Our rack customers in Switzerland feed equipment from one 16 A circuit and lose some of it to surges and mains noise. We need a 19-inch 1U socket strip with surge protection and a mains filter.

1. Five SN 441011 type 23 outlets, 230 V, 16 A in all. Pins are 4 x 5 x 19 mm: live and neutral 19 mm apart, earth 5 mm off their line. The recess is at least 36.5 mm long, 21 to 23 wide and 13 to 18 deep, with 45-degree ends. The largest EN 50075 flat plug (flanks meeting 41.0 mm apart) must seat too.
2. Earth makes at least 1.5 mm before live and neutral. A plug pulls out with 54 N at most; each contact holds a pin with at least 2 N.
3. At most 44.45 mm high and 50 mm deep. It passes between posts 450 mm apart and weighs under 700 g without cord.
4. Each end takes our existing bracket: two pegs, 21.4 mm apart, and four corner keys, to the drawing supplied.
5. Fixed 3 m cord, H05VV-F 3G1.5 (7.4 to 9.4 mm), with type 23 plug. It withstands a 60 N pull.
6. Any part of the face bears 100 N pushed, pulled or sideways.
7. 16 A continuously in 45 °C air; IP20. Live parts keep 2.5 mm through air from metal and other poles. Parts holding them pass the 125 °C ball test. Exposed metal is earthed below 0.1 ohm.
8. Surges are limited between all three conductors. Earth leakage stays under 0.5 mA. Outlets stay live when the protection is spent, and nothing on the strip can be switched off by accident. The building's breaker handles overload.
9. Later models with other outlet counts reuse the tools for everything the customer sees.
10. 10,000 a year, at a works cost under CHF 35.
11. We make electrical accessories. Our largest press takes a moulding 260 mm long, and we have no potting or gluing line.

The designer's answer:

**What 1U leaves for a 19 mm pin**

The depth sets the layout. A recess 15.5 mm deep and a 19 mm pin use 34.5 mm of a 44 mm body. The remaining 9.5 mm holds the contact bases, the live and neutral buses, insulation and floor.

The loads are 100 N on any face part, 54 N on a plug being pulled, and 60 N on the cord. The buses must carry 16 A continuously.

**Where sockets and electronics go**

| Choice | Taken | Rejected, and why |
|---|---|---|
| Socket direction | Recess along the strip | Across it, this recess needs 41.6 mm with its walls. A 44.45 mm body with 1.4 mm walls has 41.65 mm inside, so under 0.1 mm a side is left for any seat. |
| Filter and surge parts | Beside the sockets | Under them, the 50 mm limit adds 6 mm of depth. The choke alone stands 15.5 mm above its board. |
| Housing | Aluminium extrusion, about 265 g | A 1 mm folded steel channel weighs about 470 g and brings the strip to some 790 g. A moulded housing 432 mm long exceeds the press. |
| Plastic inside | Carrier of 236 mm and tray of 183 mm | One insert would be about 409 mm long, against 260 mm. |
| Face | Separate sliding plates | One long face needs a new tool for each outlet count. |

Five sockets at 43.5 mm pitch take 217.5 mm. Four blanks and a short blank cover the electronics. With its caps the body is 440 mm long.

**Keeping plates in an open channel**

Each plate lies on two ledges, with 2.5 mm of seat a side. A runner under each ledge stops it from lifting out.

A side load is harder. Over one socket's 43.5 mm, a single wall would bend 100 × 41³ / (3 × 70,000 × 9.95) = 3.3 mm, more than the seat. The adjoining wall helps, but I don't rely on it. Each runner therefore has a toe that hooks behind a lipped rail. The mouth opens 0.5 mm before the toes tie both walls together, and 2 mm of seat remain.

Plastic grows more than aluminium. The 190 mm of blanks grow about 1.1 mm in 40 K, so there is about 2 mm of free length beside them. A 4 mm lip under each plate's cord-side seam hides the wiring.

**Making earth first, on straight buses**

Live and neutral holes lie on one line along the strip. Their clips' tails turn to opposite sides, onto two straight buses. Earth has a third bus, higher up.

All 15 clips are alike. The earth clips sit 3.9 mm higher, so earth makes 3.9 mm earlier and crosses 3.9 mm above the neutral bus. Live and neutral grip 11.5 mm below the recess floor, past a pin's 10 mm sleeve. When they make, the plug's front is already more than 6 mm inside the recess.

The clips need spring and the buses need conductivity, so they are separate pieces. A copper bus of 4.6 × 0.91 mm carries 16 / 4.19 = 3.8 A/mm² and loses about 0.2 W. The same strip in phosphor bronze would lose over 1 W. One clip and one bus pattern serve all three poles, which the cost aim favours.

The 4 mm pin spreads a 2.8 mm throat. I estimate 6 N a leaf, still to be tested.

**Surges without leakage**

One varistor lies from live to neutral. Two more meet in a star point that reaches earth only through a gas tube, so a worn varistor can't leak to the case. Varistors straight to earth would leak as they age. Each has its own thermal link, and a fuse clears one that fails short. None of these is in the load path, so the outlets stay live when a branch opens. The model's board has only the choke so far: the surge parts, capacitors and terminals must be chosen and placed before release.

The filter's Y capacitors do leak: 2π × 50 Hz × 2.2 nF × 230 V = 0.16 mA from live.

**Holding the cord**

A clamp presses the cord on a pedestal of the tray. Two ribs and a tooth leave 6.5 mm for an 8 mm cord, a squeeze of 19%. Under a pull the tray moves 0.8 mm and bears on two arms of the cord cap. The cap's two screws then take 30 N each.

**Pieces and how they are made**

| Piece (count) | Material | Process and what it asks |
|---|---|---|
| Profile (1) | Aluminium 6063-T6 | Extruded, sawn, drilled, anodised: even walls, open screw ports, masked earth seat |
| Socket face (5) | PC V0 | Injection mould with two slides for grooves and snap windows; PC for the ball test |
| Blank (4), short blank (1) | PP V0, PC V0 | Injection moulds with two side slides; one section for both |
| End caps (2) | PP V0 | Two-plate moulds drawn along the strip; bracket slots cored |
| Carrier, tray, clamp (1 each) | PBT-GF30 V0 | Two-plate moulds, no undercuts; the material grows much like aluminium |
| Clip (15) | Phosphor bronze, tinned | Progressive die, justified by 150,000 a year |
| Bus (3) | Copper, tinned | One plain blank |
| Board (1) | FR4 | Wide pours for 16 A, surge stage between them |

The cord with its plug, choke, board components, tapping screws, M4 earth stud, nuts, toothed washers and crimp lugs are bought.

**Building it through the open top**

1. Weld clips and leads to the buses, lay these in the carrier and snap on the socket faces.
2. Set the row on the tray, solder its live, neutral and filter-earth leads into the board and screw the board down.
3. Clinch the earth stud in the profile. Slide the insert in from the far end; the pedestal's arch passes over the stud. Fit the far cap.
4. Thread the cord through its cap. Bolt down the cord's earth under its own nut, then add the earth bus's lug.
5. Make the flash test before connecting the surge stage's earth lug.
6. Wire live and neutral, then clamp the cord.
7. Slide in the blanks and screw on the cord cap. Test polarity, earth and insulation.

No joint needs glue or potting.

**Check against the brief**

| Target | Verdict |
|---|---|
| Type 23 recess | Met: 38.2 mm long and 21.6 wide at the mouth, 37.9 and 21.3 at the floor, 15.5 deep; pin holes 19 mm apart, earth 5 mm off their line |
| Largest flat plug | To be tested: flanks meet 41.1 mm apart at the floor, and mould scatter can use up the 0.1 mm to spare, so the recess must be lengthened before its mould is cut |
| Earth first by 1.5 mm | Met: 3.9 mm, about 3.2 mm with the play of clips and snaps taken up |
| 54 N and 2 N plug forces | To be tested |
| 44.45 high, 50 deep | Met: 44 and 44 mm |
| Between 450 mm posts | Met for the body: 442.8 mm over the screw heads. Missed at the cord: an 8 mm cord can't turn in the 7 mm left, so it must leave in front of or behind the post. Before release its exit must move from the end cap to a bushed hole in the profile's back, and the clamp must turn to grip the cord there. The layout for this has still to be worked out: clamp and cord stand 12 mm off their saddle, but the pedestal has only 10.7 mm free toward the earth stud's washers and 9.3 mm toward the cap, so stud, pedestal and the cap's arms must all find new places. The buyer must also say whether the cord may bend behind the 50 mm depth, since the body leaves 6 mm of it. The model still has the exit in the end cap and the clamp unturned |
| Under 700 g | Met: about 590 g as drawn, which leaves 110 g for the missing board parts |
| Brackets | Both caps have the blind sockets and slots. To be tested: whether the bracket clears the far cap's screw heads, which stand 2.4 mm proud; if not, they must be sunk like the cord cap's |
| Cord, 60 N pull | To be tested, above all with a 9.4 mm cord |
| 100 N on the face | Missed at both end caps: a pull at the tip of the far cap's 16 mm tongue gives 100 × 16 / 17.3 = 92 MPa in its ribs at the root, about three times PP's yield, and the cord cap's 8 mm tongue gets half of that. Both tongues need runners like the plates'. Elsewhere to be tested; a thumb in the middle of a PP blank is the case to watch |
| 16 A at 45 °C | To be tested; about 5 W over 0.077 m² suggests an 8 K rise without vents |
| IP20, ball test, 0.1 ohm | To be tested |
| 2.5 mm through air | To be tested throughout. Live and neutral buses lie 2.1 mm above the profile's floor, 1.9 mm when a plug is pushed, with an unbroken 1.5 mm plastic floor between. |
| Surge limiting | To be tested, once the parts' ratings are worked out |
| Leakage under 0.5 mA | 0.16 mA calculated; to be tested |
| Live when spent, no switch | No switch: met. Live when spent: to be tested, since the fuse must clear a shorted varistor before the building's breaker trips |
| Tools reused | Met for visible parts; another outlet count needs a new carrier |
| CHF 35 | Not costed: parts, tools and assembly must be priced before release; one clip and one bus pattern for all poles serve it |
| 260 mm press | Met: longest moulding 236 mm |

These points stay open:

- Nothing shows the user that the surge stage is spent. The buyer must say whether the strip needs a lamp for it.
- A socket face's lip narrows to 0.7 mm in the middle, to clear the next socket, so that seam is barely covered there. After the fifth socket, where the blanks' free length can gather, it can open past the lip, so the blanks need a spring that holds them against the row.
- The long carrier may warp by an estimated 0.6 mm, with 0.2 mm free under its keel. If it binds in the profile, its mould must be corrected.
- The plastic fronts meet over the pedestal's arch, so the cord-pull test must use a moulded tray and end with a look for cracks there.

design.py (build123d, millimetres) builds the pieces and their assembly, and ends with product, the parts list, where each made piece names the folder of its shop programs. Its other words: bodies: what moves as one, the first standing still; joins: how the copies of a body hold; flexible: thin and springy; cables: drawn only; order: each copy with the way it comes from, and how far; carries: the load of its use; yearly: how many are made in a year; spec: the ratings, loads, sizes and flows of such a product; tools: tool points with their payload.

FILE: design.py
"""19-inch 1U socket strip: five type 23 outlets, surge protector and mains filter, 230 V 16 A.

It has no fuse or switch in the load path: the building's 16 A breaker guards it.
Its two loose rack brackets are not fitted."""
from math import cos, radians, sin, tan
from build123d import *


# The face, from the far end to the cord end
SIZE = 44                                   # width and height, within 1U of IEC 60297
HALF = SIZE / 2
FAR_PLATE, FAR_TONGUE = 3.5, 16
SOCKET, SOCKETS = 43.5, 5
BLANK, BLANKS = 44, 4
SHORT = 14.5
CORD_TONGUE, CORD_PLATE = 8, 4.5
ROW_START = FAR_PLATE + FAR_TONGUE
ROW_END = ROW_START + SOCKETS * SOCKET
SHORT_START = ROW_END + BLANKS * BLANK
PROFILE_END = SHORT_START + SHORT + CORD_TONGUE
PROFILE_LENGTH = PROFILE_END - FAR_PLATE
SOCKET_X = [ROW_START + (i + 0.5) * SOCKET for i in range(SOCKETS)]
BLANK_X = [ROW_END + (i + 0.5) * BLANK for i in range(BLANKS)]

# Mouldings
DRAFT = 0.5
LEAN = tan(radians(DRAFT))
SKIN, RIB_T = 2, 1.2
DECK = SIZE - SKIN                          # underside of the face plates
PILOT, SCREW_CLEAR = 2.3, 3.2               # for 2.9 tapping screws

# Profile
WALL = 1.4
RIM_Y = 20
PORT_Y, PORT_D = 19, 5
LINE_OFFSET, LINE_DEPTH = 13.6, 0.35
STUD_X, STUD_D, STUD_L = 405, 4, 15         # earth stud

# Section shared by sockets and blanks: a hooked runner on each side ties the profile's walls together
PLAY_Y, PLAY_Z, LEAD_IN = 0.25, 0.3, 0.5
FACE_Y = RIM_Y - PLAY_Y
SKIRT_IN, SKIRT_OUT = 15.5, 17
FOOT_Y, FOOT_TOP, FOOT_BOTTOM = 20.3, DECK - WALL - PLAY_Z, 38.6
TOE_IN, TOE_Z = 18.8, 36.4
SEAM, SOCKET_GAP, BLANK_GAP = 0.2, 0.2, 0.4     # 2.2 in all beside the blanks, for 0.9 of scatter and 1.2 of growth in 40 K
LAP, LAP_Y, LAP_TOP = 4, 14.6, DECK - 0.2   # a lip under the next plate keeps each seam shut

# The profile's ledges, on which the modules slide, and its lipped rails for their toes
LEDGE_Y = SKIRT_OUT + PLAY_Y
RAIL_TOP, LIP_OUT, LIP_TOP = TOE_Z - PLAY_Z, TOE_IN - PLAY_Y, FOOT_BOTTOM - PLAY_Z

# Socket to SN 441011 type 23, for pins 4 x 5 x 19; its recess may be 13 to 18 deep
RECESS_L, RECESS_W, RECESS_DEPTH, RECESS_R = 41.5, 21.6, 15.5, 4    # length over the sharp corners; the flanks also take an EN 50075 Europlug
PIN_X, EARTH_Y = 19 / 2, 5
PIN_HOLE = (4.6, 5.6)
CUP_WALL = 1.7
RECESS_Z = SIZE - RECESS_DEPTH
CUP_Z = RECESS_Z - CUP_WALL
BARB_Z, BARB_H, BARB_L, BARB_Y = 30, 3, 10, 16.3    # snap between carrier and face
LOOP_Z, LOOP_L, BARB_PLAY = BARB_Z - 3.3, 26, 0.3
WINDOW_L, WINDOW_H = BARB_L + 2 * BARB_PLAY, BARB_H + 2 * BARB_PLAY

# Contact clip
CLIP_T, CLIP_W, CLIP_R = 0.61, 5, 1.25
CLIP_BASE, CLIP_LEG, CLIP_LIP = 3.6, 10.4, 1.3
LEG_BEND, LIP_BEND = 99, 44                 # a throat of 2.8: the 4 mm pin spreads it, about 6 N a leaf
CLIP_ROOM = 15.1                            # from its seat to the fingers above it
TAIL_W, TAIL_L = 3.6, 8.4

# Bus strip; the three ends are staggered like the clips, so that no lead lies over another pole
BUS_T, BUS_W, BUS_CORNER = 0.91, 4.6, 0.8
BUS_Y, EARTH_BUS_Y = 7.3, 11.3
BUS_HEAD, BUS_TAIL = 3, 12                  # before the first clip, and after the last one for the welded lead
BUS_L = BUS_HEAD + (SOCKETS - 1) * SOCKET + BUS_TAIL

# Contact carrier, one for all five sockets
FLOOR = 1.5
LANE_Z = 3.5                                # the live and neutral buses lie on the floor, under their clips' tails
SEAT_Z = LANE_Z + BUS_T                     # live and neutral grip 11.5 under the recess, past a pin's 10 mm sleeve
EARTH_Z = 8.3                               # the earth clip stands higher, makes first, and crosses 3.9 above the neutral bus
CARRIER_Z = LANE_Z - FLOOR
KEEL_W, KEEL_Z = 2.4, WALL + 0.2            # under a plug's push the keel settles on the profile's floor
LANE_IN, LANE_OUT = BUS_Y - BUS_W / 2 - 0.4, BUS_Y + BUS_W / 2 + 0.3
SIDE_Y, SIDE_WALL = EARTH_BUS_Y + BUS_W / 2 + 0.3, 1.3
POCKET_L, POCKET_Y = 8.4, 3.2
CARRIER_END = ROW_END + 8

# End caps
SOCKET_HOLE_Y, SOCKET_HOLE = 10.7, (4.4, 4.8)       # square sockets for the rack bracket's pegs
KEY_Y, KEY_Z, KEY_W, KEY_LEG, KEY_SPUR = 14.7, 15.7, 1.6, 5.4, 2.1    # corner slots for its keys
HEAD_H, HEAD_SINK, HEAD_ROOM = 2.4, 2, 6.2  # only the cord cap's screws are sunk
SPIGOT, SPIGOT_T, SPIGOT_H = 5, 2, 6        # they straddle the screw ports and take the bracket's load
SPIGOT_PITCH = PORT_D + SPIGOT_H + 0.3
RIB_PITCH, PAD_H = 12, 10
ARM, ARM_L = (7.6, 8), 6                    # the arms round the peg sockets stop the tray
CORD_D, CORD_Z, CORD_HOLE = 8, 29, 9.6      # H05VV-F 3G1.5 is 7.4 to 9.4 across, EN 50525-2-11
CORD_OUT, CORD_IN = 11, 20

# Board and tray
BOARD_L, BOARD_W, BOARD_T = 144, 36, 1.6
TRAY_START = CARRIER_END + 0.3
BOARD_X, BOARD_Z = CARRIER_END + 1 + BOARD_L / 2, 8
INLET_X, INLET_PITCH = 63.5, 9.52
OUTLET_X, OUTLET_Y = -67, 12
SURGE_LEADS = 7.5                           # lead pitch of the varistors, their fuse and the gas tube
FILTER_EARTH, SURGE_EARTH, WIRE_HOLE = (-59.5, 0), (54.5, SURGE_LEADS / 2), 2.15
BOARD_HOLES, BOARD_HOLE_D = [(OUTLET_X, 0), (SURGE_EARTH[0], -3)], 2.5
BOSS_D, BOSS_PILOT = 5, 1.75                # for 2.2 tapping screws
CHOKE_X, CHOKE_D, CHOKE_PINS, CHOKE_HOLE = -26.5, 25, (18, 21), 1.6
TRAY_Y, TRAY_TOP, TRAY_FLOOR, END_PLAY = 20.1, 19.2, WALL + FLOOR, 0.8
TRAY_L = PROFILE_END - ARM_L - END_PLAY - TRAY_START
TRAY_BOARD_X = BOARD_X - TRAY_START

# Cord anchorage, on a pedestal at the tray's end
CLAMP_W, CLAMP_L, CLAMP_Y = 9, 30, 11
CLAMP_FOOT, CLAMP_LEG, CLAMP_CROWN = 3.2, 3, 4
CLAMP_BITE, TOOTH = 0.9, 0.6                # two ribs above and a tooth below squeeze the cord by 19%
TAKE_UP = 1                                 # under the clamp's feet: the screws draw it down on a thinner cord
TRAY_CLAMP_X = TRAY_L - CLAMP_W / 2
SADDLE_Z = CORD_Z - CORD_D / 2
THROAT_W, THROAT_H = 10, CORD_D - TAKE_UP
ARCH_W, ARCH_Z = STUD_D + 1.6, STUD_L + 0.6     # the pedestal passes over the earth stud

# Earth bond
WASHER_T, NUT_T, STUD_CLEAR = 0.5, 3.2, 4.3
LUG_T, LUG_L, BARREL_D = 0.8, 12, 3.9


def mirrored(half):
    """A closed outline from its +y half."""
    return half + [(-y, z) for y, z in reversed(half)]


def profile_section():
    with BuildSketch() as section:
        Polygon((0, 0), (HALF, 0), (HALF, SIZE), (RIM_Y, SIZE), (RIM_Y, DECK), (LEDGE_Y, DECK),
                (LEDGE_Y, DECK - WALL), (HALF - WALL, DECK - WALL), (HALF - WALL, RAIL_TOP), (LIP_OUT, RAIL_TOP),
                (LIP_OUT, LIP_TOP), (LEDGE_Y, LIP_TOP), (LEDGE_Y, RAIL_TOP - WALL), (HALF - WALL, RAIL_TOP - WALL),
                (HALF - WALL, WALL), (0, WALL), align=None)
        fillet(section.vertices().group_by(Axis.X)[-1], 0.8)
        fillet(section.vertices().filter_by_position(Axis.X, LEDGE_Y, HALF - WALL)
               .filter_by(lambda v: (v.X, v.Y) != (RIM_Y, DECK)), 0.4)
        with Locations((PORT_Y, HALF)):                 # screw port, open over 60 degrees
            Circle(PORT_D / 2)
            Rectangle(HALF - PORT_Y, PORT_D, align=(Align.MIN, Align.CENTER))
            Circle(PILOT / 2, mode=Mode.SUBTRACT)
            Polygon((0, 0), (-4, 4 * tan(radians(30))), (-4, -4 * tan(radians(30))), align=None, mode=Mode.SUBTRACT)
        with Locations((HALF, HALF - LINE_OFFSET), (HALF, HALF + LINE_OFFSET)):
            Polygon((0, LINE_DEPTH), (-LINE_DEPTH, 0), (0, -LINE_DEPTH), align=None, mode=Mode.SUBTRACT)
        mirror(about=Plane.YZ)
    return section.sketch


def make_profile():
    with BuildPart() as profile:
        extrude(Plane.YZ * profile_section(), PROFILE_LENGTH, dir=(1, 0, 0))
        with Locations((STUD_X - FAR_PLATE, 0, 0)):
            Cylinder(STUD_D / 2, 2 * WALL, mode=Mode.SUBTRACT)
    return profile.part


def skirt_y(z):
    """The drafted inside of a module's skirt."""
    return SKIRT_IN + (DECK - z) * LEAN


def module(length, ribs):
    """A face plate whose skirts run on the profile's ledges and hook behind the lips of its rails."""
    rib_pitch = (length - LAP - 0.5 - RIB_T) / (ribs - 1)
    with BuildPart() as plate:
        with BuildSketch(Plane.YZ):                     # runner, with a lead-in at each end
            Polygon((SKIRT_OUT - 1, FOOT_TOP), (SKIRT_OUT - 1, FOOT_BOTTOM), (TOE_IN, FOOT_BOTTOM), (TOE_IN, TOE_Z),
                    (FOOT_Y, TOE_Z), (FOOT_Y, FOOT_TOP), align=None)
        extrude(amount=length / 2, both=True)
        chamfer(plate.faces().filter_by(Axis.X).edges(), LEAD_IN)
        mirror(about=Plane.XZ)
        with BuildSketch(Plane.YZ) as section:
            Polygon(*mirrored([(SKIRT_IN, DECK), (skirt_y(FOOT_BOTTOM), FOOT_BOTTOM), (SKIRT_OUT, FOOT_BOTTOM),
                               (SKIRT_OUT, DECK), (FACE_Y, DECK), (FACE_Y, SIZE)]), align=None)
            fillet(section.vertices().filter_by_position(Axis.X, -SKIRT_IN - 0.01, SKIRT_IN + 0.01), 0.8)
        extrude(amount=length / 2, both=True)
        chamfer(plate.edges().group_by(Axis.Z)[-1].filter_by(Axis.Y), SEAM)
        with BuildSketch(Plane.XY.offset(DECK)):        # cross ribs carry a thumb's push and tie the skirts
            with Locations([((length - RIB_T) / 2 - i * rib_pitch, 0) for i in range(ribs)]):
                Rectangle(RIB_T, 2 * SKIRT_IN + 1)
        extrude(amount=FOOT_BOTTOM - DECK, taper=DRAFT)
        with BuildSketch(Plane.XZ) as lap:              # lip on the last rib
            with Locations((length / 2 + LAP, LAP_TOP)):
                Rectangle(LAP + RIB_T / 2, RIB_T, align=Align.MAX)
            chamfer(lap.vertices().group_by(Axis.X)[-1].sort_by(Axis.Y)[-1], LEAD_IN)
        extrude(amount=LAP_Y, both=True)
    return plate.part


def make_blank():
    return module(BLANK - BLANK_GAP, 8)


def make_short_blank():
    return module(SHORT - BLANK_GAP, 3)


def recess_outline(grow=0):
    with BuildSketch() as outline:
        flat = (RECESS_L - RECESS_W) / 2
        Polygon((RECESS_L / 2, 0), (flat, RECESS_W / 2), (-flat, RECESS_W / 2),
                (-RECESS_L / 2, 0), (-flat, -RECESS_W / 2), (flat, -RECESS_W / 2), align=None)
        fillet(outline.vertices(), RECESS_R)
        if grow:
            offset(amount=grow)
    return outline.sketch


def make_socket_face():
    with BuildPart() as face:
        add(module(SOCKET - SOCKET_GAP, 4))
        with BuildSketch(Plane.XY.offset(DECK)):        # the lip clears the next socket's cup
            with Locations((SOCKET, 0)):
                add(recess_outline(CUP_WALL + 0.4))
        extrude(amount=-SKIN, mode=Mode.SUBTRACT)
        with BuildSketch(Plane.XY.offset(DECK)):
            add(recess_outline(CUP_WALL))
        extrude(amount=CUP_Z - DECK, taper=DRAFT)
        with BuildSketch(Plane.XY.offset(SIZE)):
            add(recess_outline())
        extrude(amount=-RECESS_DEPTH, taper=DRAFT, mode=Mode.SUBTRACT)
        fillet(face.faces().sort_by(Axis.Z)[-1].inner_wires()[0].edges(), 0.4)
        with BuildSketch(Plane.XY.offset(RECESS_Z)):    # live, neutral, earth
            with Locations((-PIN_X, 0), (PIN_X, 0), (0, EARTH_Y)):
                RectangleRounded(*PIN_HOLE, 0.5)
        extrude(amount=-CUP_WALL, mode=Mode.SUBTRACT)
        floor = face.faces().filter_by(Plane.XY).filter_by_position(Axis.Z, RECESS_Z - 0.1, RECESS_Z + 0.1)[0]
        chamfer([edge for hole in floor.inner_wires() for edge in hole.edges()], 0.3)
        for pins, seat in (([(-PIN_X, 0), (PIN_X, 0)], SEAT_Z), ([(0, EARTH_Y)], EARTH_Z)):
            with BuildSketch(Plane.XY.offset(CUP_Z)):   # fingers guide the pins and keep the clips down
                with Locations(pins), GridLocations(PIN_HOLE[0] + 1.5, 0, 2, 1):
                    Rectangle(1.5, CLIP_W)
            extrude(amount=seat + CLIP_ROOM - CUP_Z, taper=DRAFT)
        with BuildSketch(Plane.XY.offset(FOOT_BOTTOM)):     # a loop on each skirt takes the carrier's barb
            with GridLocations(0, skirt_y(FOOT_BOTTOM) + SKIRT_OUT, 1, 2):
                Rectangle(LOOP_L, SKIRT_OUT - skirt_y(FOOT_BOTTOM))
        extrude(amount=LOOP_Z - FOOT_BOTTOM, taper=DRAFT)
        with Locations((0, 0, BARB_Z + BARB_H / 2)), GridLocations(0, 2 * BARB_Y, 1, 2):
            Box(WINDOW_L, 3, WINDOW_H, mode=Mode.SUBTRACT)
    return face.part


def carrier_outside():
    """The +y half of the carrier's outer line, from the keel to the top of its side wall."""
    riser, shelf, side = LANE_OUT + FLOOR, EARTH_Z - FLOOR, SIDE_Y + SIDE_WALL
    return [(KEEL_W / 2, KEEL_Z), (KEEL_W / 2, CARRIER_Z), (riser, CARRIER_Z), (riser + (shelf - CARRIER_Z) * LEAN, shelf),
            (side, shelf), (side + (BARB_Z - shelf) * LEAN, BARB_Z)]


def make_carrier():
    top_y, length = carrier_outside()[-1][0] - SIDE_WALL, CARRIER_END - ROW_START
    sockets = [(x - ROW_START, 0) for x in SOCKET_X]
    block_l, eye_x = 2 * (PIN_X + FLOOR) + POCKET_L + 0.4, BOARD_X + OUTLET_X - ROW_START
    with BuildPart() as carrier:
        with BuildSketch(Plane.YZ) as section:          # low lanes for live and neutral, a shelf for earth
            Polygon(*mirrored(carrier_outside() + [(top_y, BARB_Z), (SIDE_Y, EARTH_Z),
                    (LANE_OUT + (EARTH_Z - LANE_Z) * LEAN, EARTH_Z), (LANE_OUT, LANE_Z)]), align=None)
            fillet(section.vertices().filter_by(lambda v: round(v.Y, 2) in (LANE_Z, EARTH_Z)), 0.3)
        extrude(amount=length, dir=(1, 0, 0))
        with BuildSketch(Plane.XY.offset(KEEL_Z)):
            Rectangle(length, SIZE, align=(Align.MIN, Align.CENTER))
        extrude(amount=BARB_Z, taper=DRAFT, mode=Mode.INTERSECT)
        with BuildSketch(Plane.XY.offset(LANE_Z)):      # a block of pockets under each socket
            with Locations(sockets):
                RectangleRounded(block_l, 2 * LANE_IN, 0.5)
        extrude(amount=CUP_Z - LANE_Z, taper=DRAFT)
        with BuildSketch(Plane.XY.offset(CUP_Z)):       # pockets open toward their lanes, and a core between them
            with Locations(sockets), Locations((-PIN_X, -POCKET_Y / 2), (PIN_X, POCKET_Y / 2)):
                RectangleRounded(POCKET_L, 3 * POCKET_Y, 0.5)
            with Locations(sockets), Locations((0, -POCKET_Y)):
                RectangleRounded(2 * (PIN_X - FLOOR) - POCKET_L, 4, 0.5, align=(Align.CENTER, Align.MIN))
        extrude(amount=SEAT_Z - CUP_Z, taper=DRAFT, mode=Mode.SUBTRACT)
        with BuildSketch(Plane.XY.offset(CUP_Z)):       # earth pockets
            with Locations(sockets), Locations((0, EARTH_Y)):
                RectangleRounded(POCKET_L, CLIP_W + 1, 0.5)
        extrude(amount=EARTH_Z - CUP_Z, taper=DRAFT, mode=Mode.SUBTRACT)
        with BuildSketch(*[Plane.YZ.offset(x) for x, _ in sockets]):    # barbs
            Polygon((top_y, BARB_Z), (BARB_Y, BARB_Z), (BARB_Y, BARB_Z + 0.6), (top_y + 1, BARB_Z + BARB_H),
                    (top_y + 0.1, BARB_Z + BARB_H), align=None)
            mirror(about=Plane.YZ)
        extrude(amount=BARB_L / 2, both=True)
        with BuildSketch(Plane.XY.offset(TRAY_FLOOR)):  # a rib parts the leads; its eye lies round the tray's boss, under the board
            with Locations((eye_x, 0)):
                Circle(BOSS_D / 2 + FLOOR + 0.2)
                Rectangle(eye_x - sockets[-1][0] - block_l / 2 + 0.5, SKIN, align=(Align.MAX, Align.CENTER))
        extrude(amount=BOARD_Z - 0.2 - TRAY_FLOOR, taper=DRAFT)
        with BuildSketch(Plane.XY.offset(BOARD_Z)):
            with Locations((eye_x, 0)):
                Circle(BOSS_D / 2 + 0.2)
        extrude(amount=TRAY_FLOOR - BOARD_Z, taper=DRAFT, mode=Mode.SUBTRACT)
    return carrier.part


def make_clip():
    mid_r = CLIP_R + CLIP_T / 2
    with BuildPart() as clip:
        with BuildSketch(Plane.XZ):
            with BuildLine():
                base = Line((0, CLIP_T / 2), (CLIP_BASE / 2, CLIP_T / 2))
                heel = JernArc(base @ 1, base % 1, mid_r, LEG_BEND)
                leg = Line(heel @ 1, heel @ 1 + (heel % 1) * CLIP_LEG)
                throat = JernArc(leg @ 1, leg % 1, mid_r, -LIP_BEND)
                Line(throat @ 1, throat @ 1 + (throat % 1) * CLIP_LIP)
            trace(line_width=CLIP_T)
            mirror(about=Plane.YZ)
        extrude(amount=CLIP_W / 2, both=True)
        Box(TAIL_W, TAIL_L, CLIP_T, align=(Align.CENTER, Align.MIN, Align.MIN))
    return clip.part


def make_bus():
    with BuildPart() as bus:
        with BuildSketch():
            RectangleRounded(BUS_L, BUS_W, BUS_CORNER, align=(Align.MIN, Align.CENTER))
        extrude(amount=BUS_T)
    return bus.part


def key_slots(width=KEY_W):
    with BuildSketch() as slots:
        corner = Vector(KEY_Y, KEY_Z)
        for reach in ((-KEY_LEG, 0), (0, -KEY_LEG), (KEY_SPUR, KEY_SPUR)):
            SlotCenterPoint(corner + Vector(reach) / 2, corner + Vector(reach), width)
        mirror(about=Plane.YZ)
        mirror(about=Plane.XZ)
    return slots.sketch


def cap_plane(x):
    """Across an end cap, about the strip's axis; the profile ends at x = 0 and +x is outward."""
    return Plane.YZ.offset(x).shift_origin((x, 0, HALF))


def head_recesses():
    with BuildSketch() as recesses:
        with Locations((PORT_Y, 0)):
            Circle(HEAD_ROOM / 2)
            Rectangle(HEAD_ROOM, 4.4, align=(Align.MIN, Align.CENTER))
        mirror(about=Plane.YZ)
    return recesses.sketch

def end_cap(plate, tongue):
    inside, room = plate - SKIN, SIZE - 2 * SKIN
    spigots = GridLocations(2 * (HALF - WALL - 0.2) - SPIGOT_T, SPIGOT_PITCH, 2, 2)
    with BuildPart() as cap:
        with BuildSketch(cap_plane(0)):
            RectangleRounded(SIZE, SIZE, 0.8)
        extrude(amount=plate, taper=DRAFT)
        fillet(cap.edges().group_by(Axis.X)[-1], 0.4)
        with BuildSketch(cap_plane(0)):                 # hollow inside, but for the screw pads
            Rectangle(room, room)
            with GridLocations(2 * PORT_Y, 0, 2, 1):
                Rectangle(2 * (PORT_Y - SOCKET_HOLE_Y), PAD_H, mode=Mode.SUBTRACT)
            with spigots:
                Rectangle(SPIGOT_T, SPIGOT_H, mode=Mode.SUBTRACT)
            with Locations((0, HALF - SKIN)), GridLocations(RIB_PITCH, 0, 2, 1):
                Rectangle(RIB_T, 5, mode=Mode.SUBTRACT)
        extrude(amount=inside, mode=Mode.SUBTRACT)
        with BuildSketch(cap_plane(inside)):            # backs shut the key slots off from the live parts
            add(key_slots(KEY_W + 2 * RIB_T))
            with GridLocations(room / 2 + KEY_Y + 1, room / 2 + KEY_Z + 1, 2, 2):
                Rectangle(room / 2 - KEY_Y + 1, room / 2 - KEY_Z + 1)
        extrude(amount=-RIB_T)
        with BuildSketch(cap_plane(0)):                 # tongue between the rims
            with Locations((0, HALF - SKIN / 2)):
                Rectangle(2 * FACE_Y, SKIN)
        extrude(amount=-tongue, taper=DRAFT)
        with BuildSketch(cap_plane(0)):                 # its ribs end short of a blank's lip
            with Locations((0, HALF - SKIN - 1)), GridLocations(RIB_PITCH, 0, 2, 1):
                Rectangle(RIB_T, 3)
        extrude(amount=LAP + 0.5 - tongue, taper=DRAFT)
        with BuildSketch(cap_plane(0)), spigots:
            Rectangle(SPIGOT_T, SPIGOT_H)
        extrude(amount=-SPIGOT, taper=DRAFT)
        with BuildSketch(cap_plane(inside)), GridLocations(2 * SOCKET_HOLE_Y, 0, 2, 1):
            Rectangle(*ARM)
        extrude(amount=-inside - ARM_L, taper=DRAFT)
        with BuildSketch(cap_plane(plate)), GridLocations(2 * SOCKET_HOLE_Y, 0, 2, 1):
            RectangleRounded(*SOCKET_HOLE, 0.4)
        extrude(amount=SKIN - ARM_L - plate, taper=DRAFT, mode=Mode.SUBTRACT)
        with BuildSketch(cap_plane(plate)):
            add(key_slots())
        extrude(amount=-SKIN, mode=Mode.SUBTRACT)
        with Locations(cap_plane(plate)), GridLocations(2 * PORT_Y, 0, 2, 1):
            Hole(SCREW_CLEAR / 2, plate)
    return cap.part


def make_far_cap():
    return end_cap(FAR_PLATE, FAR_TONGUE)               # the same bracket slots as at the cord end

def make_cord_cap():
    with BuildPart() as cap:
        add(end_cap(CORD_PLATE, CORD_TONGUE))
        with BuildSketch(cap_plane(CORD_PLATE)):
            add(head_recesses())
        extrude(amount=-HEAD_SINK, mode=Mode.SUBTRACT)
        with Locations(cap_plane(CORD_PLATE)), Locations((0, CORD_Z - HALF)):
            CounterSinkHole(CORD_HOLE / 2, CORD_HOLE / 2 + 0.3, SKIN, 90)
    return cap.part


def clamp_throat():
    with BuildSketch() as throat:
        Trapezoid(THROAT_W, THROAT_H, 86, align=(Align.CENTER, Align.MIN))
        fillet(throat.vertices().group_by(Axis.Y)[-1], CORD_D / 2)
    return throat.sketch


def make_clamp():
    with BuildPart() as clamp:
        with BuildSketch(Plane.YZ) as arch:
            Trapezoid(THROAT_W + 2 * CLAMP_LEG, THROAT_H + CLAMP_CROWN, 86, align=(Align.CENTER, Align.MIN))
            fillet(arch.vertices().group_by(Axis.Y)[-1], CORD_D / 2 + CLAMP_LEG)
            Rectangle(CLAMP_L, CLAMP_FOOT, align=(Align.CENTER, Align.MIN))
        extrude(amount=CLAMP_W, both=True)
        with BuildSketch():
            RectangleRounded(CLAMP_W, CLAMP_L, 1.5)
        extrude(amount=2 * THROAT_H, taper=1, mode=Mode.INTERSECT)
        with BuildSketch(Plane.YZ):
            add(clamp_throat())
        extrude(amount=CLAMP_W, both=True, mode=Mode.SUBTRACT)
        with BuildSketch(Plane.XZ):                     # two ribs bite into the sheath
            with Locations((0, THROAT_H)), GridLocations(CLAMP_W / 2, 0, 2, 1):
                Trapezoid(2, CLAMP_BITE, 65, rotation=180, align=(Align.CENTER, Align.MIN))
        extrude(amount=THROAT_W / 2, both=True)
        with GridLocations(0, 2 * CLAMP_Y, 1, 2):
            Hole(SCREW_CLEAR / 2)
    return clamp.part


def tray_outside():
    return [(TRAY_Y, WALL), (TRAY_Y + (TRAY_TOP - WALL) * LEAN, TRAY_TOP)]


def pedestal_hollow():
    """Cored from below: across the tray, up to the saddle between the screws, and an arch for the earth stud."""
    width = CLAMP_W - 2 * FLOOR
    with BuildPart() as hollow:
        for size, top in (((width, 2 * (TRAY_Y - FLOOR)), ARCH_Z), ((width, 4 * CLAMP_Y - CLAMP_L), SADDLE_Z - SKIN),
                          ((CLAMP_W + 1, ARCH_W), ARCH_Z)):
            with BuildSketch(Plane.XY.offset(WALL)), Locations((TRAY_CLAMP_X, 0)):
                Rectangle(*size)
            extrude(amount=top - WALL, taper=DRAFT)
    return hollow.part


def make_tray():
    top_y = tray_outside()[-1][0] - FLOOR
    bosses = [(TRAY_BOARD_X + x, y) for x, y in BOARD_HOLES]
    with BuildPart() as tray:
        with BuildSketch(Plane.YZ) as section:
            Polygon(*mirrored(tray_outside() + [(top_y, TRAY_TOP), (TRAY_Y - FLOOR, TRAY_FLOOR)]), align=None)
            fillet(section.vertices().group_by(Axis.Y)[1], 0.7)
        extrude(amount=TRAY_L)
        chamfer(tray.edges().group_by(Axis.X)[-1].group_by(Axis.Z)[-1], 3 * LEAD_IN)    # this end leads into the profile
        with BuildSketch():                             # the floor stops short of the earth stud
            with Locations((TRAY_BOARD_X + BOARD_L / 2 + 3, 0)):
                RectangleRounded(TRAY_L, 30, 3, align=(Align.MIN, Align.CENTER))
        extrude(amount=TRAY_FLOOR, mode=Mode.SUBTRACT)
        with BuildSketch(Plane.XY.offset(WALL)), Locations((TRAY_CLAMP_X, 0)):      # pedestal, from wall to wall
            Rectangle(CLAMP_W, 2 * TRAY_Y - 1)
        extrude(amount=ARCH_Z + FLOOR - WALL, taper=DRAFT)
        with BuildSketch(Plane.XY.offset(WALL)), Locations((TRAY_CLAMP_X, 0)):      # saddle
            RectangleRounded(CLAMP_W, CLAMP_L, 3.5)
        extrude(amount=SADDLE_Z - WALL, taper=DRAFT)
        with BuildSketch(Plane.XY.offset(WALL)) as plan:
            Rectangle(TRAY_L, 2 * TRAY_Y + 2, align=(Align.MIN, Align.CENTER))
            chamfer(plan.vertices().group_by(Axis.X)[-1], 1 + 2 * LEAD_IN)
        extrude(amount=SADDLE_Z, taper=DRAFT, mode=Mode.INTERSECT)
        add(pedestal_hollow(), mode=Mode.SUBTRACT)
        with BuildSketch(Plane.XZ), Locations((TRAY_CLAMP_X, SADDLE_Z)):            # tooth
            Trapezoid(2, TOOTH, 65, align=(Align.CENTER, Align.MIN))
        extrude(amount=CORD_D / 2, both=True)
        with Locations((TRAY_CLAMP_X, 0, SADDLE_Z)), GridLocations(0, 2 * CLAMP_Y, 1, 2):
            Hole(PILOT / 2, SADDLE_Z - ARCH_Z)
        with BuildSketch(Plane.XY.offset(TRAY_FLOOR)):  # screw bosses, and ribs under the board's edges
            with Locations(bosses):
                Circle(BOSS_D / 2)
            with Locations((TRAY_BOARD_X, 0)), GridLocations((BOARD_L - 6) / 4, BOARD_W - 1, 5, 2):
                Rectangle(RIB_T, 4)
        extrude(amount=BOARD_Z - TRAY_FLOOR, taper=DRAFT)
        with Locations([(x, y, BOARD_Z) for x, y in bosses]):
            Hole(BOSS_PILOT / 2, BOARD_Z - TRAY_FLOOR + 0.4)
    return tray.part


def make_board():
    with BuildPart() as board:
        with BuildSketch():
            Rectangle(BOARD_L, BOARD_W)
            with Locations(BOARD_HOLES):
                Circle(BOARD_HOLE_D / 2, mode=Mode.SUBTRACT)
            with Locations((OUTLET_X, -OUTLET_Y), (OUTLET_X, OUTLET_Y), FILTER_EARTH, SURGE_EARTH):
                Circle(WIRE_HOLE / 2, mode=Mode.SUBTRACT)
            with Locations((CHOKE_X, 0)), GridLocations(*CHOKE_PINS, 2, 2):
                Circle(CHOKE_HOLE / 2, mode=Mode.SUBTRACT)
        extrude(amount=BOARD_T)
    return board.part


# Bought parts
def make_cord():
    with BuildPart() as cord:                           # the end of the 3 m cord, without its plug
        with BuildSketch(Plane.YZ.offset(-CORD_IN)):
            Circle(CORD_D / 2)
        extrude(amount=CORD_IN + CORD_PLATE + CORD_OUT)
    return cord.part


def make_choke():
    with BuildPart() as choke:                          # a wound ring core on a base with four pins
        Box(CHOKE_D, CHOKE_D, 2, align=(Align.CENTER, Align.CENTER, Align.MIN))
        with BuildSketch(Plane.XZ):
            with Locations((CHOKE_D / 2 - 4.5, 8.5)):
                RectangleRounded(8, 14, 3)
        revolve(axis=Axis.Z)
        with GridLocations(*CHOKE_PINS, 2, 2):
            Cylinder(CHOKE_HOLE / 2 - 0.1, BOARD_T + 1.5, align=(Align.CENTER, Align.CENTER, Align.MAX))
    return choke.part


def make_screw(d, length):
    head_r, head_h = 0.95 * d, 0.83 * d
    with BuildPart() as screw:                          # pan-head tapping screw
        with BuildSketch(Plane.XZ):
            with BuildLine():
                Polyline((0.62 * d, head_h), (0, head_h), (0, -length), (0.1 * d, -length), (d / 2, 0.8 * d - length),
                         (d / 2, 0), (head_r, 0), (head_r, 0.45 * d))
                RadiusArc((head_r, 0.45 * d), (0.62 * d, head_h), -d / 2)
            make_face()
        revolve(axis=Axis.Z)
        with BuildSketch(Plane.XY.offset(head_h)):
            Rectangle(d, d / 4)
            Rectangle(d / 4, d)
        extrude(amount=-d / 2, mode=Mode.SUBTRACT)
    return screw.part


def make_stud():
    with BuildPart() as stud:                           # self-clinching; its ribbed head, sunk in the floor, is left out
        Cylinder(STUD_D / 2, STUD_L, align=(Align.CENTER, Align.CENTER, Align.MIN))
    return stud.part


def make_washer():
    with BuildPart() as washer:                         # its teeth are drawn pressed flat
        with BuildSketch():
            Circle(4)
            Circle(STUD_CLEAR / 2, mode=Mode.SUBTRACT)
        extrude(amount=WASHER_T)
    return washer.part


def make_nut():
    with BuildPart() as nut:
        with BuildSketch():
            RegularPolygon(7 / 2, 6, major_radius=False)
            Circle(STUD_D / 2, mode=Mode.SUBTRACT)
        extrude(amount=NUT_T)
    return nut.part


def make_lug():
    with BuildPart() as lug:
        with BuildSketch():
            Circle(4)
            Rectangle(LUG_L, 3, align=(Align.MIN, Align.CENTER))
            Circle(STUD_CLEAR / 2, mode=Mode.SUBTRACT)
        extrude(amount=LUG_T)
        with BuildSketch(Plane.YZ.offset(LUG_L)):
            with Locations((0, BARREL_D / 2 + 0.1)):
                Circle(BARREL_D / 2)
                Circle(BARREL_D / 2 - LUG_T, mode=Mode.SUBTRACT)
        extrude(amount=-5)
    return lug.part


# Places, with x along the strip
POSE = Rot(0, 0, -90)                       # the cord end points toward -y
BOARD_TOP = BOARD_Z + BOARD_T
LIVE_BUS = (SOCKET_X[0] - PIN_X - BUS_HEAD, -BUS_Y, LANE_Z)
NEUTRAL_BUS = (SOCKET_X[0] + PIN_X - BUS_HEAD, BUS_Y, LANE_Z)
EARTH_BUS = (SOCKET_X[0] - BUS_HEAD, EARTH_BUS_Y, EARTH_Z + CLIP_T)
CLAMP_X, CLAMP_Z = TRAY_START + TRAY_CLAMP_X, SADDLE_Z + TAKE_UP
INNER_NUT_Z = WALL + 2 * WASHER_T + LUG_T   # the cord's earth lies first, under a nut of its own
OUTER_WASHER_Z = INNER_NUT_Z + NUT_T + 2 * LUG_T
LUGS = [(WALL + WASHER_T, 235), (INNER_NUT_Z + NUT_T, 130), (OUTER_WASHER_Z - LUG_T, 80)]      # cord, earth bus, surge stage
CORD_SEAT = PROFILE_END + CORD_PLATE - HEAD_SINK
SIDES = (-1, 1)

if __name__ == "__main__":
    face, clip, bus, blank = make_socket_face(), make_clip(), make_bus(), make_blank()
    screw, board_screw, lug, washer, nut = make_screw(2.9, 13), make_screw(2.2, 6.5), make_lug(), make_washer(), make_nut()
    assembly = Compound(children=[
        POSE * Location((FAR_PLATE, 0, 0)) * make_profile(),  # Profile-1
        *[POSE * Location((x, 0, 0)) * face for x in SOCKET_X],  # Socket face
        POSE * Location((ROW_START, 0, 0)) * make_carrier(),  # Contact carrier-1
        *[POSE * Location((x - PIN_X, 0, SEAT_Z), (0, 0, 180)) * clip for x in SOCKET_X],  # Live clip
        *[POSE * Location((x + PIN_X, 0, SEAT_Z)) * clip for x in SOCKET_X],  # Neutral clip
        *[POSE * Location((x, EARTH_Y, EARTH_Z)) * clip for x in SOCKET_X],  # Earth clip
        POSE * Location(LIVE_BUS) * bus,  # Live bus-1
        POSE * Location(NEUTRAL_BUS) * bus,  # Neutral bus-1
        POSE * Location(EARTH_BUS) * bus,  # Earth bus-1
        *[POSE * Location((x, 0, 0)) * blank for x in BLANK_X],  # Blank
        POSE * Location((SHORT_START + SHORT / 2, 0, 0)) * make_short_blank(),  # Short blank-1
        POSE * Location((FAR_PLATE, 0, 0), (0, 0, 180)) * make_far_cap(),  # Far cap-1
        POSE * Location((PROFILE_END, 0, 0)) * make_cord_cap(),  # Cord cap-1
        *[POSE * Location((0, s * PORT_Y, HALF), (0, -90, 0)) * screw for s in SIDES],  # Far cap screw
        *[POSE * Location((CORD_SEAT, s * PORT_Y, HALF), (0, 90, 0)) * screw for s in SIDES],  # Cord cap screw
        POSE * Location((PROFILE_END, 0, CORD_Z)) * make_cord(),  # Mains cord-1
        POSE * Location((CLAMP_X, 0, CLAMP_Z)) * make_clamp(),  # Cord clamp-1
        *[POSE * Location((CLAMP_X, s * CLAMP_Y, CLAMP_Z + CLAMP_FOOT)) * screw for s in SIDES],  # Clamp screw
        POSE * Location((TRAY_START, 0, 0)) * make_tray(),  # Insulating tray-1
        POSE * Location((BOARD_X, 0, BOARD_Z)) * make_board(),  # Filter board-1
        POSE * Location((BOARD_X + CHOKE_X, 0, BOARD_TOP)) * make_choke(),  # Choke-1
        *[POSE * Location((BOARD_X + x, y, BOARD_TOP)) * board_screw for x, y in BOARD_HOLES],  # Board screw
        POSE * Location((STUD_X, 0, 0)) * make_stud(),  # Earth stud-1
        *[POSE * Location((STUD_X, 0, z)) * washer for z in (WALL, INNER_NUT_Z - WASHER_T, OUTER_WASHER_Z)],  # Toothed washer
        *[POSE * Location((STUD_X, 0, z), (0, 0, angle)) * lug for z, angle in LUGS],  # Earth lug
        *[POSE * Location((STUD_X, 0, z)) * nut for z in (INNER_NUT_Z, OUTER_WASHER_Z + WASHER_T)],  # Earth nut
    ])


def copies(name, count):
    return [f"{name}-{i + 1}" for i in range(count)]


def posed(point):
    return [round(c, 3) for c in (POSE * Location(Vector(point))).position]


def put(names, way, travel):
    return {"put": [names] if isinstance(names, str) else names, "from": posed(way), "travel": travel}


def wire(colour, *points):
    """An insulated 1.5 mm2 core through (place, direction) pairs."""
    return {"d": 3, "finish": f"{colour} plastic", "through": [["strip", posed(at), posed(way)] for at, way in points]}


def weld(bus, aside=0):
    """Where a lead is welded flat on a bus's tail, and the way into it."""
    return (bus[0] + BUS_L - BUS_TAIL / 3, bus[1] + aside, bus[2] + BUS_T), (-1, 0, -0.7)


def pad(x, y):
    """A lead's hole in the board, and the way into it."""
    return (BOARD_X + x, y, BOARD_TOP), DOWN


def barrel(index):
    """A lug's mouth and the way out of it."""
    z, angle = LUGS[index]
    way = Vector(cos(radians(angle)), sin(radians(angle)))
    return Vector(STUD_X, 0, z + BARREL_D / 2) + way * LUG_L, way


UP, DOWN, ALONG, BACK = [0, 0, 1], [0, 0, -1], [1, 0, 0], [-1, 0, 0]
POLES = ("Live", "Neutral", "Earth")
SHEATH_X, TERMINAL_X, TERMINAL_Z = PROFILE_END - CORD_IN, BOARD_X + INLET_X + 3, BOARD_TOP + 5
BOARD_START, BOARD_END = BOARD_X - BOARD_L / 2, BOARD_X + BOARD_L / 2
BLACK = {"material": "PP V0", "finish": "#2b292d plastic"}
INSERT = {"material": "PC V0", "finish": "#2d2c32 plastic"}     # bears the 125 C ball test round the pin holes
GLASS_FILLED = {"material": "PBT-GF30 V0", "finish": "black plastic"}      # grows like the aluminium, and does not swell

product = {
    "name": "19-inch 1U socket strip, five type 23 outlets, with surge protector and mains filter",
    "yearly": 10000,
    "pieces": {
        "Profile": {"folder": "profile", "material": "aluminium 6063-T6", "finish": "anodised aluminium"},
        "Socket face": {"folder": "socket_face", **INSERT},
        "Blank": {"folder": "blank", **BLACK},
        "Short blank": {"folder": "short_blank", **INSERT},
        "Far cap": {"folder": "far_cap", **BLACK},
        "Cord cap": {"folder": "cord_cap", **BLACK},
        "Insulating tray": {"folder": "tray", **GLASS_FILLED},
        "Contact carrier": {"folder": "carrier", **GLASS_FILLED},
        "Cord clamp": {"folder": "clamp", **GLASS_FILLED},
        **{f"{pole} clip": {"folder": "clip", "material": "phosphor bronze", "finish": "tin", "flexible": True} for pole in POLES},
        **{f"{pole} bus": {"folder": "bus", "material": "copper", "finish": "tin"} for pole in POLES},
        "Filter board": {"folder": "board", "material": "FR4", "finish": "green plastic"},
        "Choke": {"bought": "common-mode choke 2 x 1 mH, 250 V 16 A, 2 W loss", "grams": 28,
                  "material": "ferrite", "finish": "black plastic"},
        "Mains cord": {"bought": "mains cord H05VV-F 3G1.5, 3 m, with moulded type 23 plug, 250 V 16 A",
                       "material": "TPE", "finish": "black rubber"},
        "Far cap screw": {"bought": "TAPPING 2.9x13"},
        "Cord cap screw": {"bought": "TAPPING 2.9x13"},
        "Clamp screw": {"bought": "TAPPING 2.9x13"},
        "Board screw": {"bought": "TAPPING 2.2x6.5"},
        "Earth stud": {"bought": "STUD M4x15"},
        "Toothed washer": {"bought": "toothed lock washer DIN 6798 A 4.3", "material": "spring steel", "finish": "zinc steel"},
        "Earth lug": {"bought": "crimp ring terminal DIN 46234 4-2.5", "material": "copper", "finish": "tin"},
        "Earth nut": {"bought": "ISO4032 M4"},
    },
    "bodies": {"strip": []},
    "joins": [
        *[[clip, f"{pole} bus-1", "weld"] for pole in POLES for clip in copies(f"{pole} clip", SOCKETS)],    # laser spot welds
        *[[face, "Contact carrier-1", "snap"] for face in copies("Socket face", SOCKETS)],
        ["Earth stud-1", "Profile-1", "press"],                 # clinched
        ["Choke-1", "Filter board-1", "solder"],
        ["Cord clamp-1", "Mains cord-1", "clamp"],              # its screws draw it down on the sheath
    ],
    "cables": [
        # the cord's cores: live and neutral to the board's terminals with slack, earth in a longer loop to the stud
        *[wire(colour, ((SHEATH_X, s * 1.8, CORD_Z - 1), BACK), ((STUD_X, s * 9, CORD_Z - 2), (-1, s * 0.2, -0.6)),
               ((BOARD_END + 6, s * 6, TERMINAL_Z + 2), (-1, -s * 0.3, -0.6)), ((TERMINAL_X, s * INLET_PITCH / 2, TERMINAL_Z), BACK))
          for colour, s in zip(("brown", "blue"), SIDES)],
        wire("yellow green", ((SHEATH_X, 0, CORD_Z + 2), BACK), ((STUD_X - 5, -3, CORD_Z + 4), (-1, -0.6, 0)),
             ((BOARD_END + 3, -13.5, HALF), (0, -0.2, -1)), ((BOARD_END + 3, -14.5, BOARD_TOP), DOWN), (barrel(0)[0], -barrel(0)[1])),
        # earth from the stud to its bus, and from there to the filter's Y capacitors
        wire("yellow green", barrel(1), ((BOARD_END - 3, 16, BOARD_TOP + 3), BACK), ((BOARD_START + 24, 16, BOARD_TOP + 3), BACK),
             ((BOARD_START, 12, HALF), BACK), weld(EARTH_BUS, 1)),
        wire("yellow green", (pad(*FILTER_EARTH)[0], UP), ((BOARD_START, 5, HALF), BACK), weld(EARTH_BUS, -1)),
        # the surge stage has its own short lead to the stud
        wire("yellow green", barrel(2), ((STUD_X, 16, BOARD_TOP + 7), (-1, 0, 0.5)),
             ((TERMINAL_X - 7, 13, BOARD_TOP + 10), BACK), pad(*SURGE_EARTH)),
        # filtered live and neutral from the board to their buses
        *[wire(colour, (pad(OUTLET_X, s * OUTLET_Y)[0], UP), ((BOARD_START - 2, s * 9, BOARD_TOP + 6), BACK), weld(bus))
          for colour, s, bus in zip(("brown", "blue"), SIDES, (LIVE_BUS, NEUTRAL_BUS))],
    ],
    "order": [
        # each bus has its clips and its leads welded on before it is laid in
        *[{"group": pole, "steps": [{"put": [f"{pole} bus-1"]}, put(copies(f"{pole} clip", SOCKETS), way, 25)]}
          for pole, way in zip(POLES, (UP, UP, DOWN))],
        {"group": "socket row", "steps": [
            {"put": ["Contact carrier-1"]},
            *[put(f"@{pole}", UP, 35) for pole in POLES],
            *[put(name, UP, 25) for name in copies("Socket face", SOCKETS)]]},
        {"group": "board", "steps": [{"put": ["Filter board-1"]}, put("Choke-1", UP, 30)]},
        {"group": "insert", "steps": [                          # the leads are soldered into the board before it is screwed down
            {"put": ["Insulating tray-1"]}, put("@socket row", UP, 30), put("@board", UP, 30), put(copies("Board screw", 2), UP, 30)]},
        {"put": ["Profile-1"]},
        put("Earth stud-1", DOWN, 20),
        put("@insert", BACK, PROFILE_END),
        put("Far cap-1", BACK, 20),
        put(copies("Far cap screw", 2), BACK, 20),
        # The cord, with its cap threaded far back on it, is earthed, wired and clamped through the open top
        *[put(name, UP, 45) for name in ("Toothed washer-1", "Earth lug-1", "Toothed washer-2", "Earth nut-1", "Earth lug-2")],
        # the flash test comes before the surge stage's lug
        *[put(name, UP, 45) for name in ("Earth lug-3", "Toothed washer-3", "Earth nut-2", "Mains cord-1", "Cord clamp-1")],
        put(copies("Clamp screw", 2), UP, 30),
        *[put(name, ALONG, PROFILE_END - ROW_END + 20) for name in (*copies("Blank", BLANKS), "Short blank-1")],
        put("Cord cap-1", ALONG, 30),
        put(copies("Cord cap screw", 2), ALONG, 20),
    ],
    "carries": [{"on": ["Socket face-3"], "newtons": 100}],     # a plug pushed home
    "spec": {
        "size": [HEAD_H + PROFILE_END + CORD_PLATE + CORD_OUT, SIZE, SIZE], "grams": 590,      # with a stub for the 3 m cord
        "volts": 230, "watts": 3680, "ip": 20,                  # the watts pass through; about 5 stay as heat
        "mates": [["Socket face-1", "SN 441011 type 23"]],
        "swap": {"pull": UP, "grip": "Profile-1", "tools": True},      # the brackets' rack screws are undone first
        "amps": {f"{pole} bus-1": 16 for pole in POLES},
        "live": {name: 230 for pole in POLES[:2] for name in (f"{pole} bus-1", *copies(f"{pole} clip", SOCKETS))},
        "loads": [{"on": "Socket face-3", "newtons": 54, "way": UP}, {"on": "Cord clamp-1", "newtons": 60, "way": posed(ALONG)},
                  {"on": "Socket face-5", "newtons": 100, "way": posed((0, 1, 0))},     # a tug on a plug's lead
                  *[{"on": name, "newtons": 100, "way": DOWN} for name in ("Blank-2", "Short blank-1")]],
    },
}
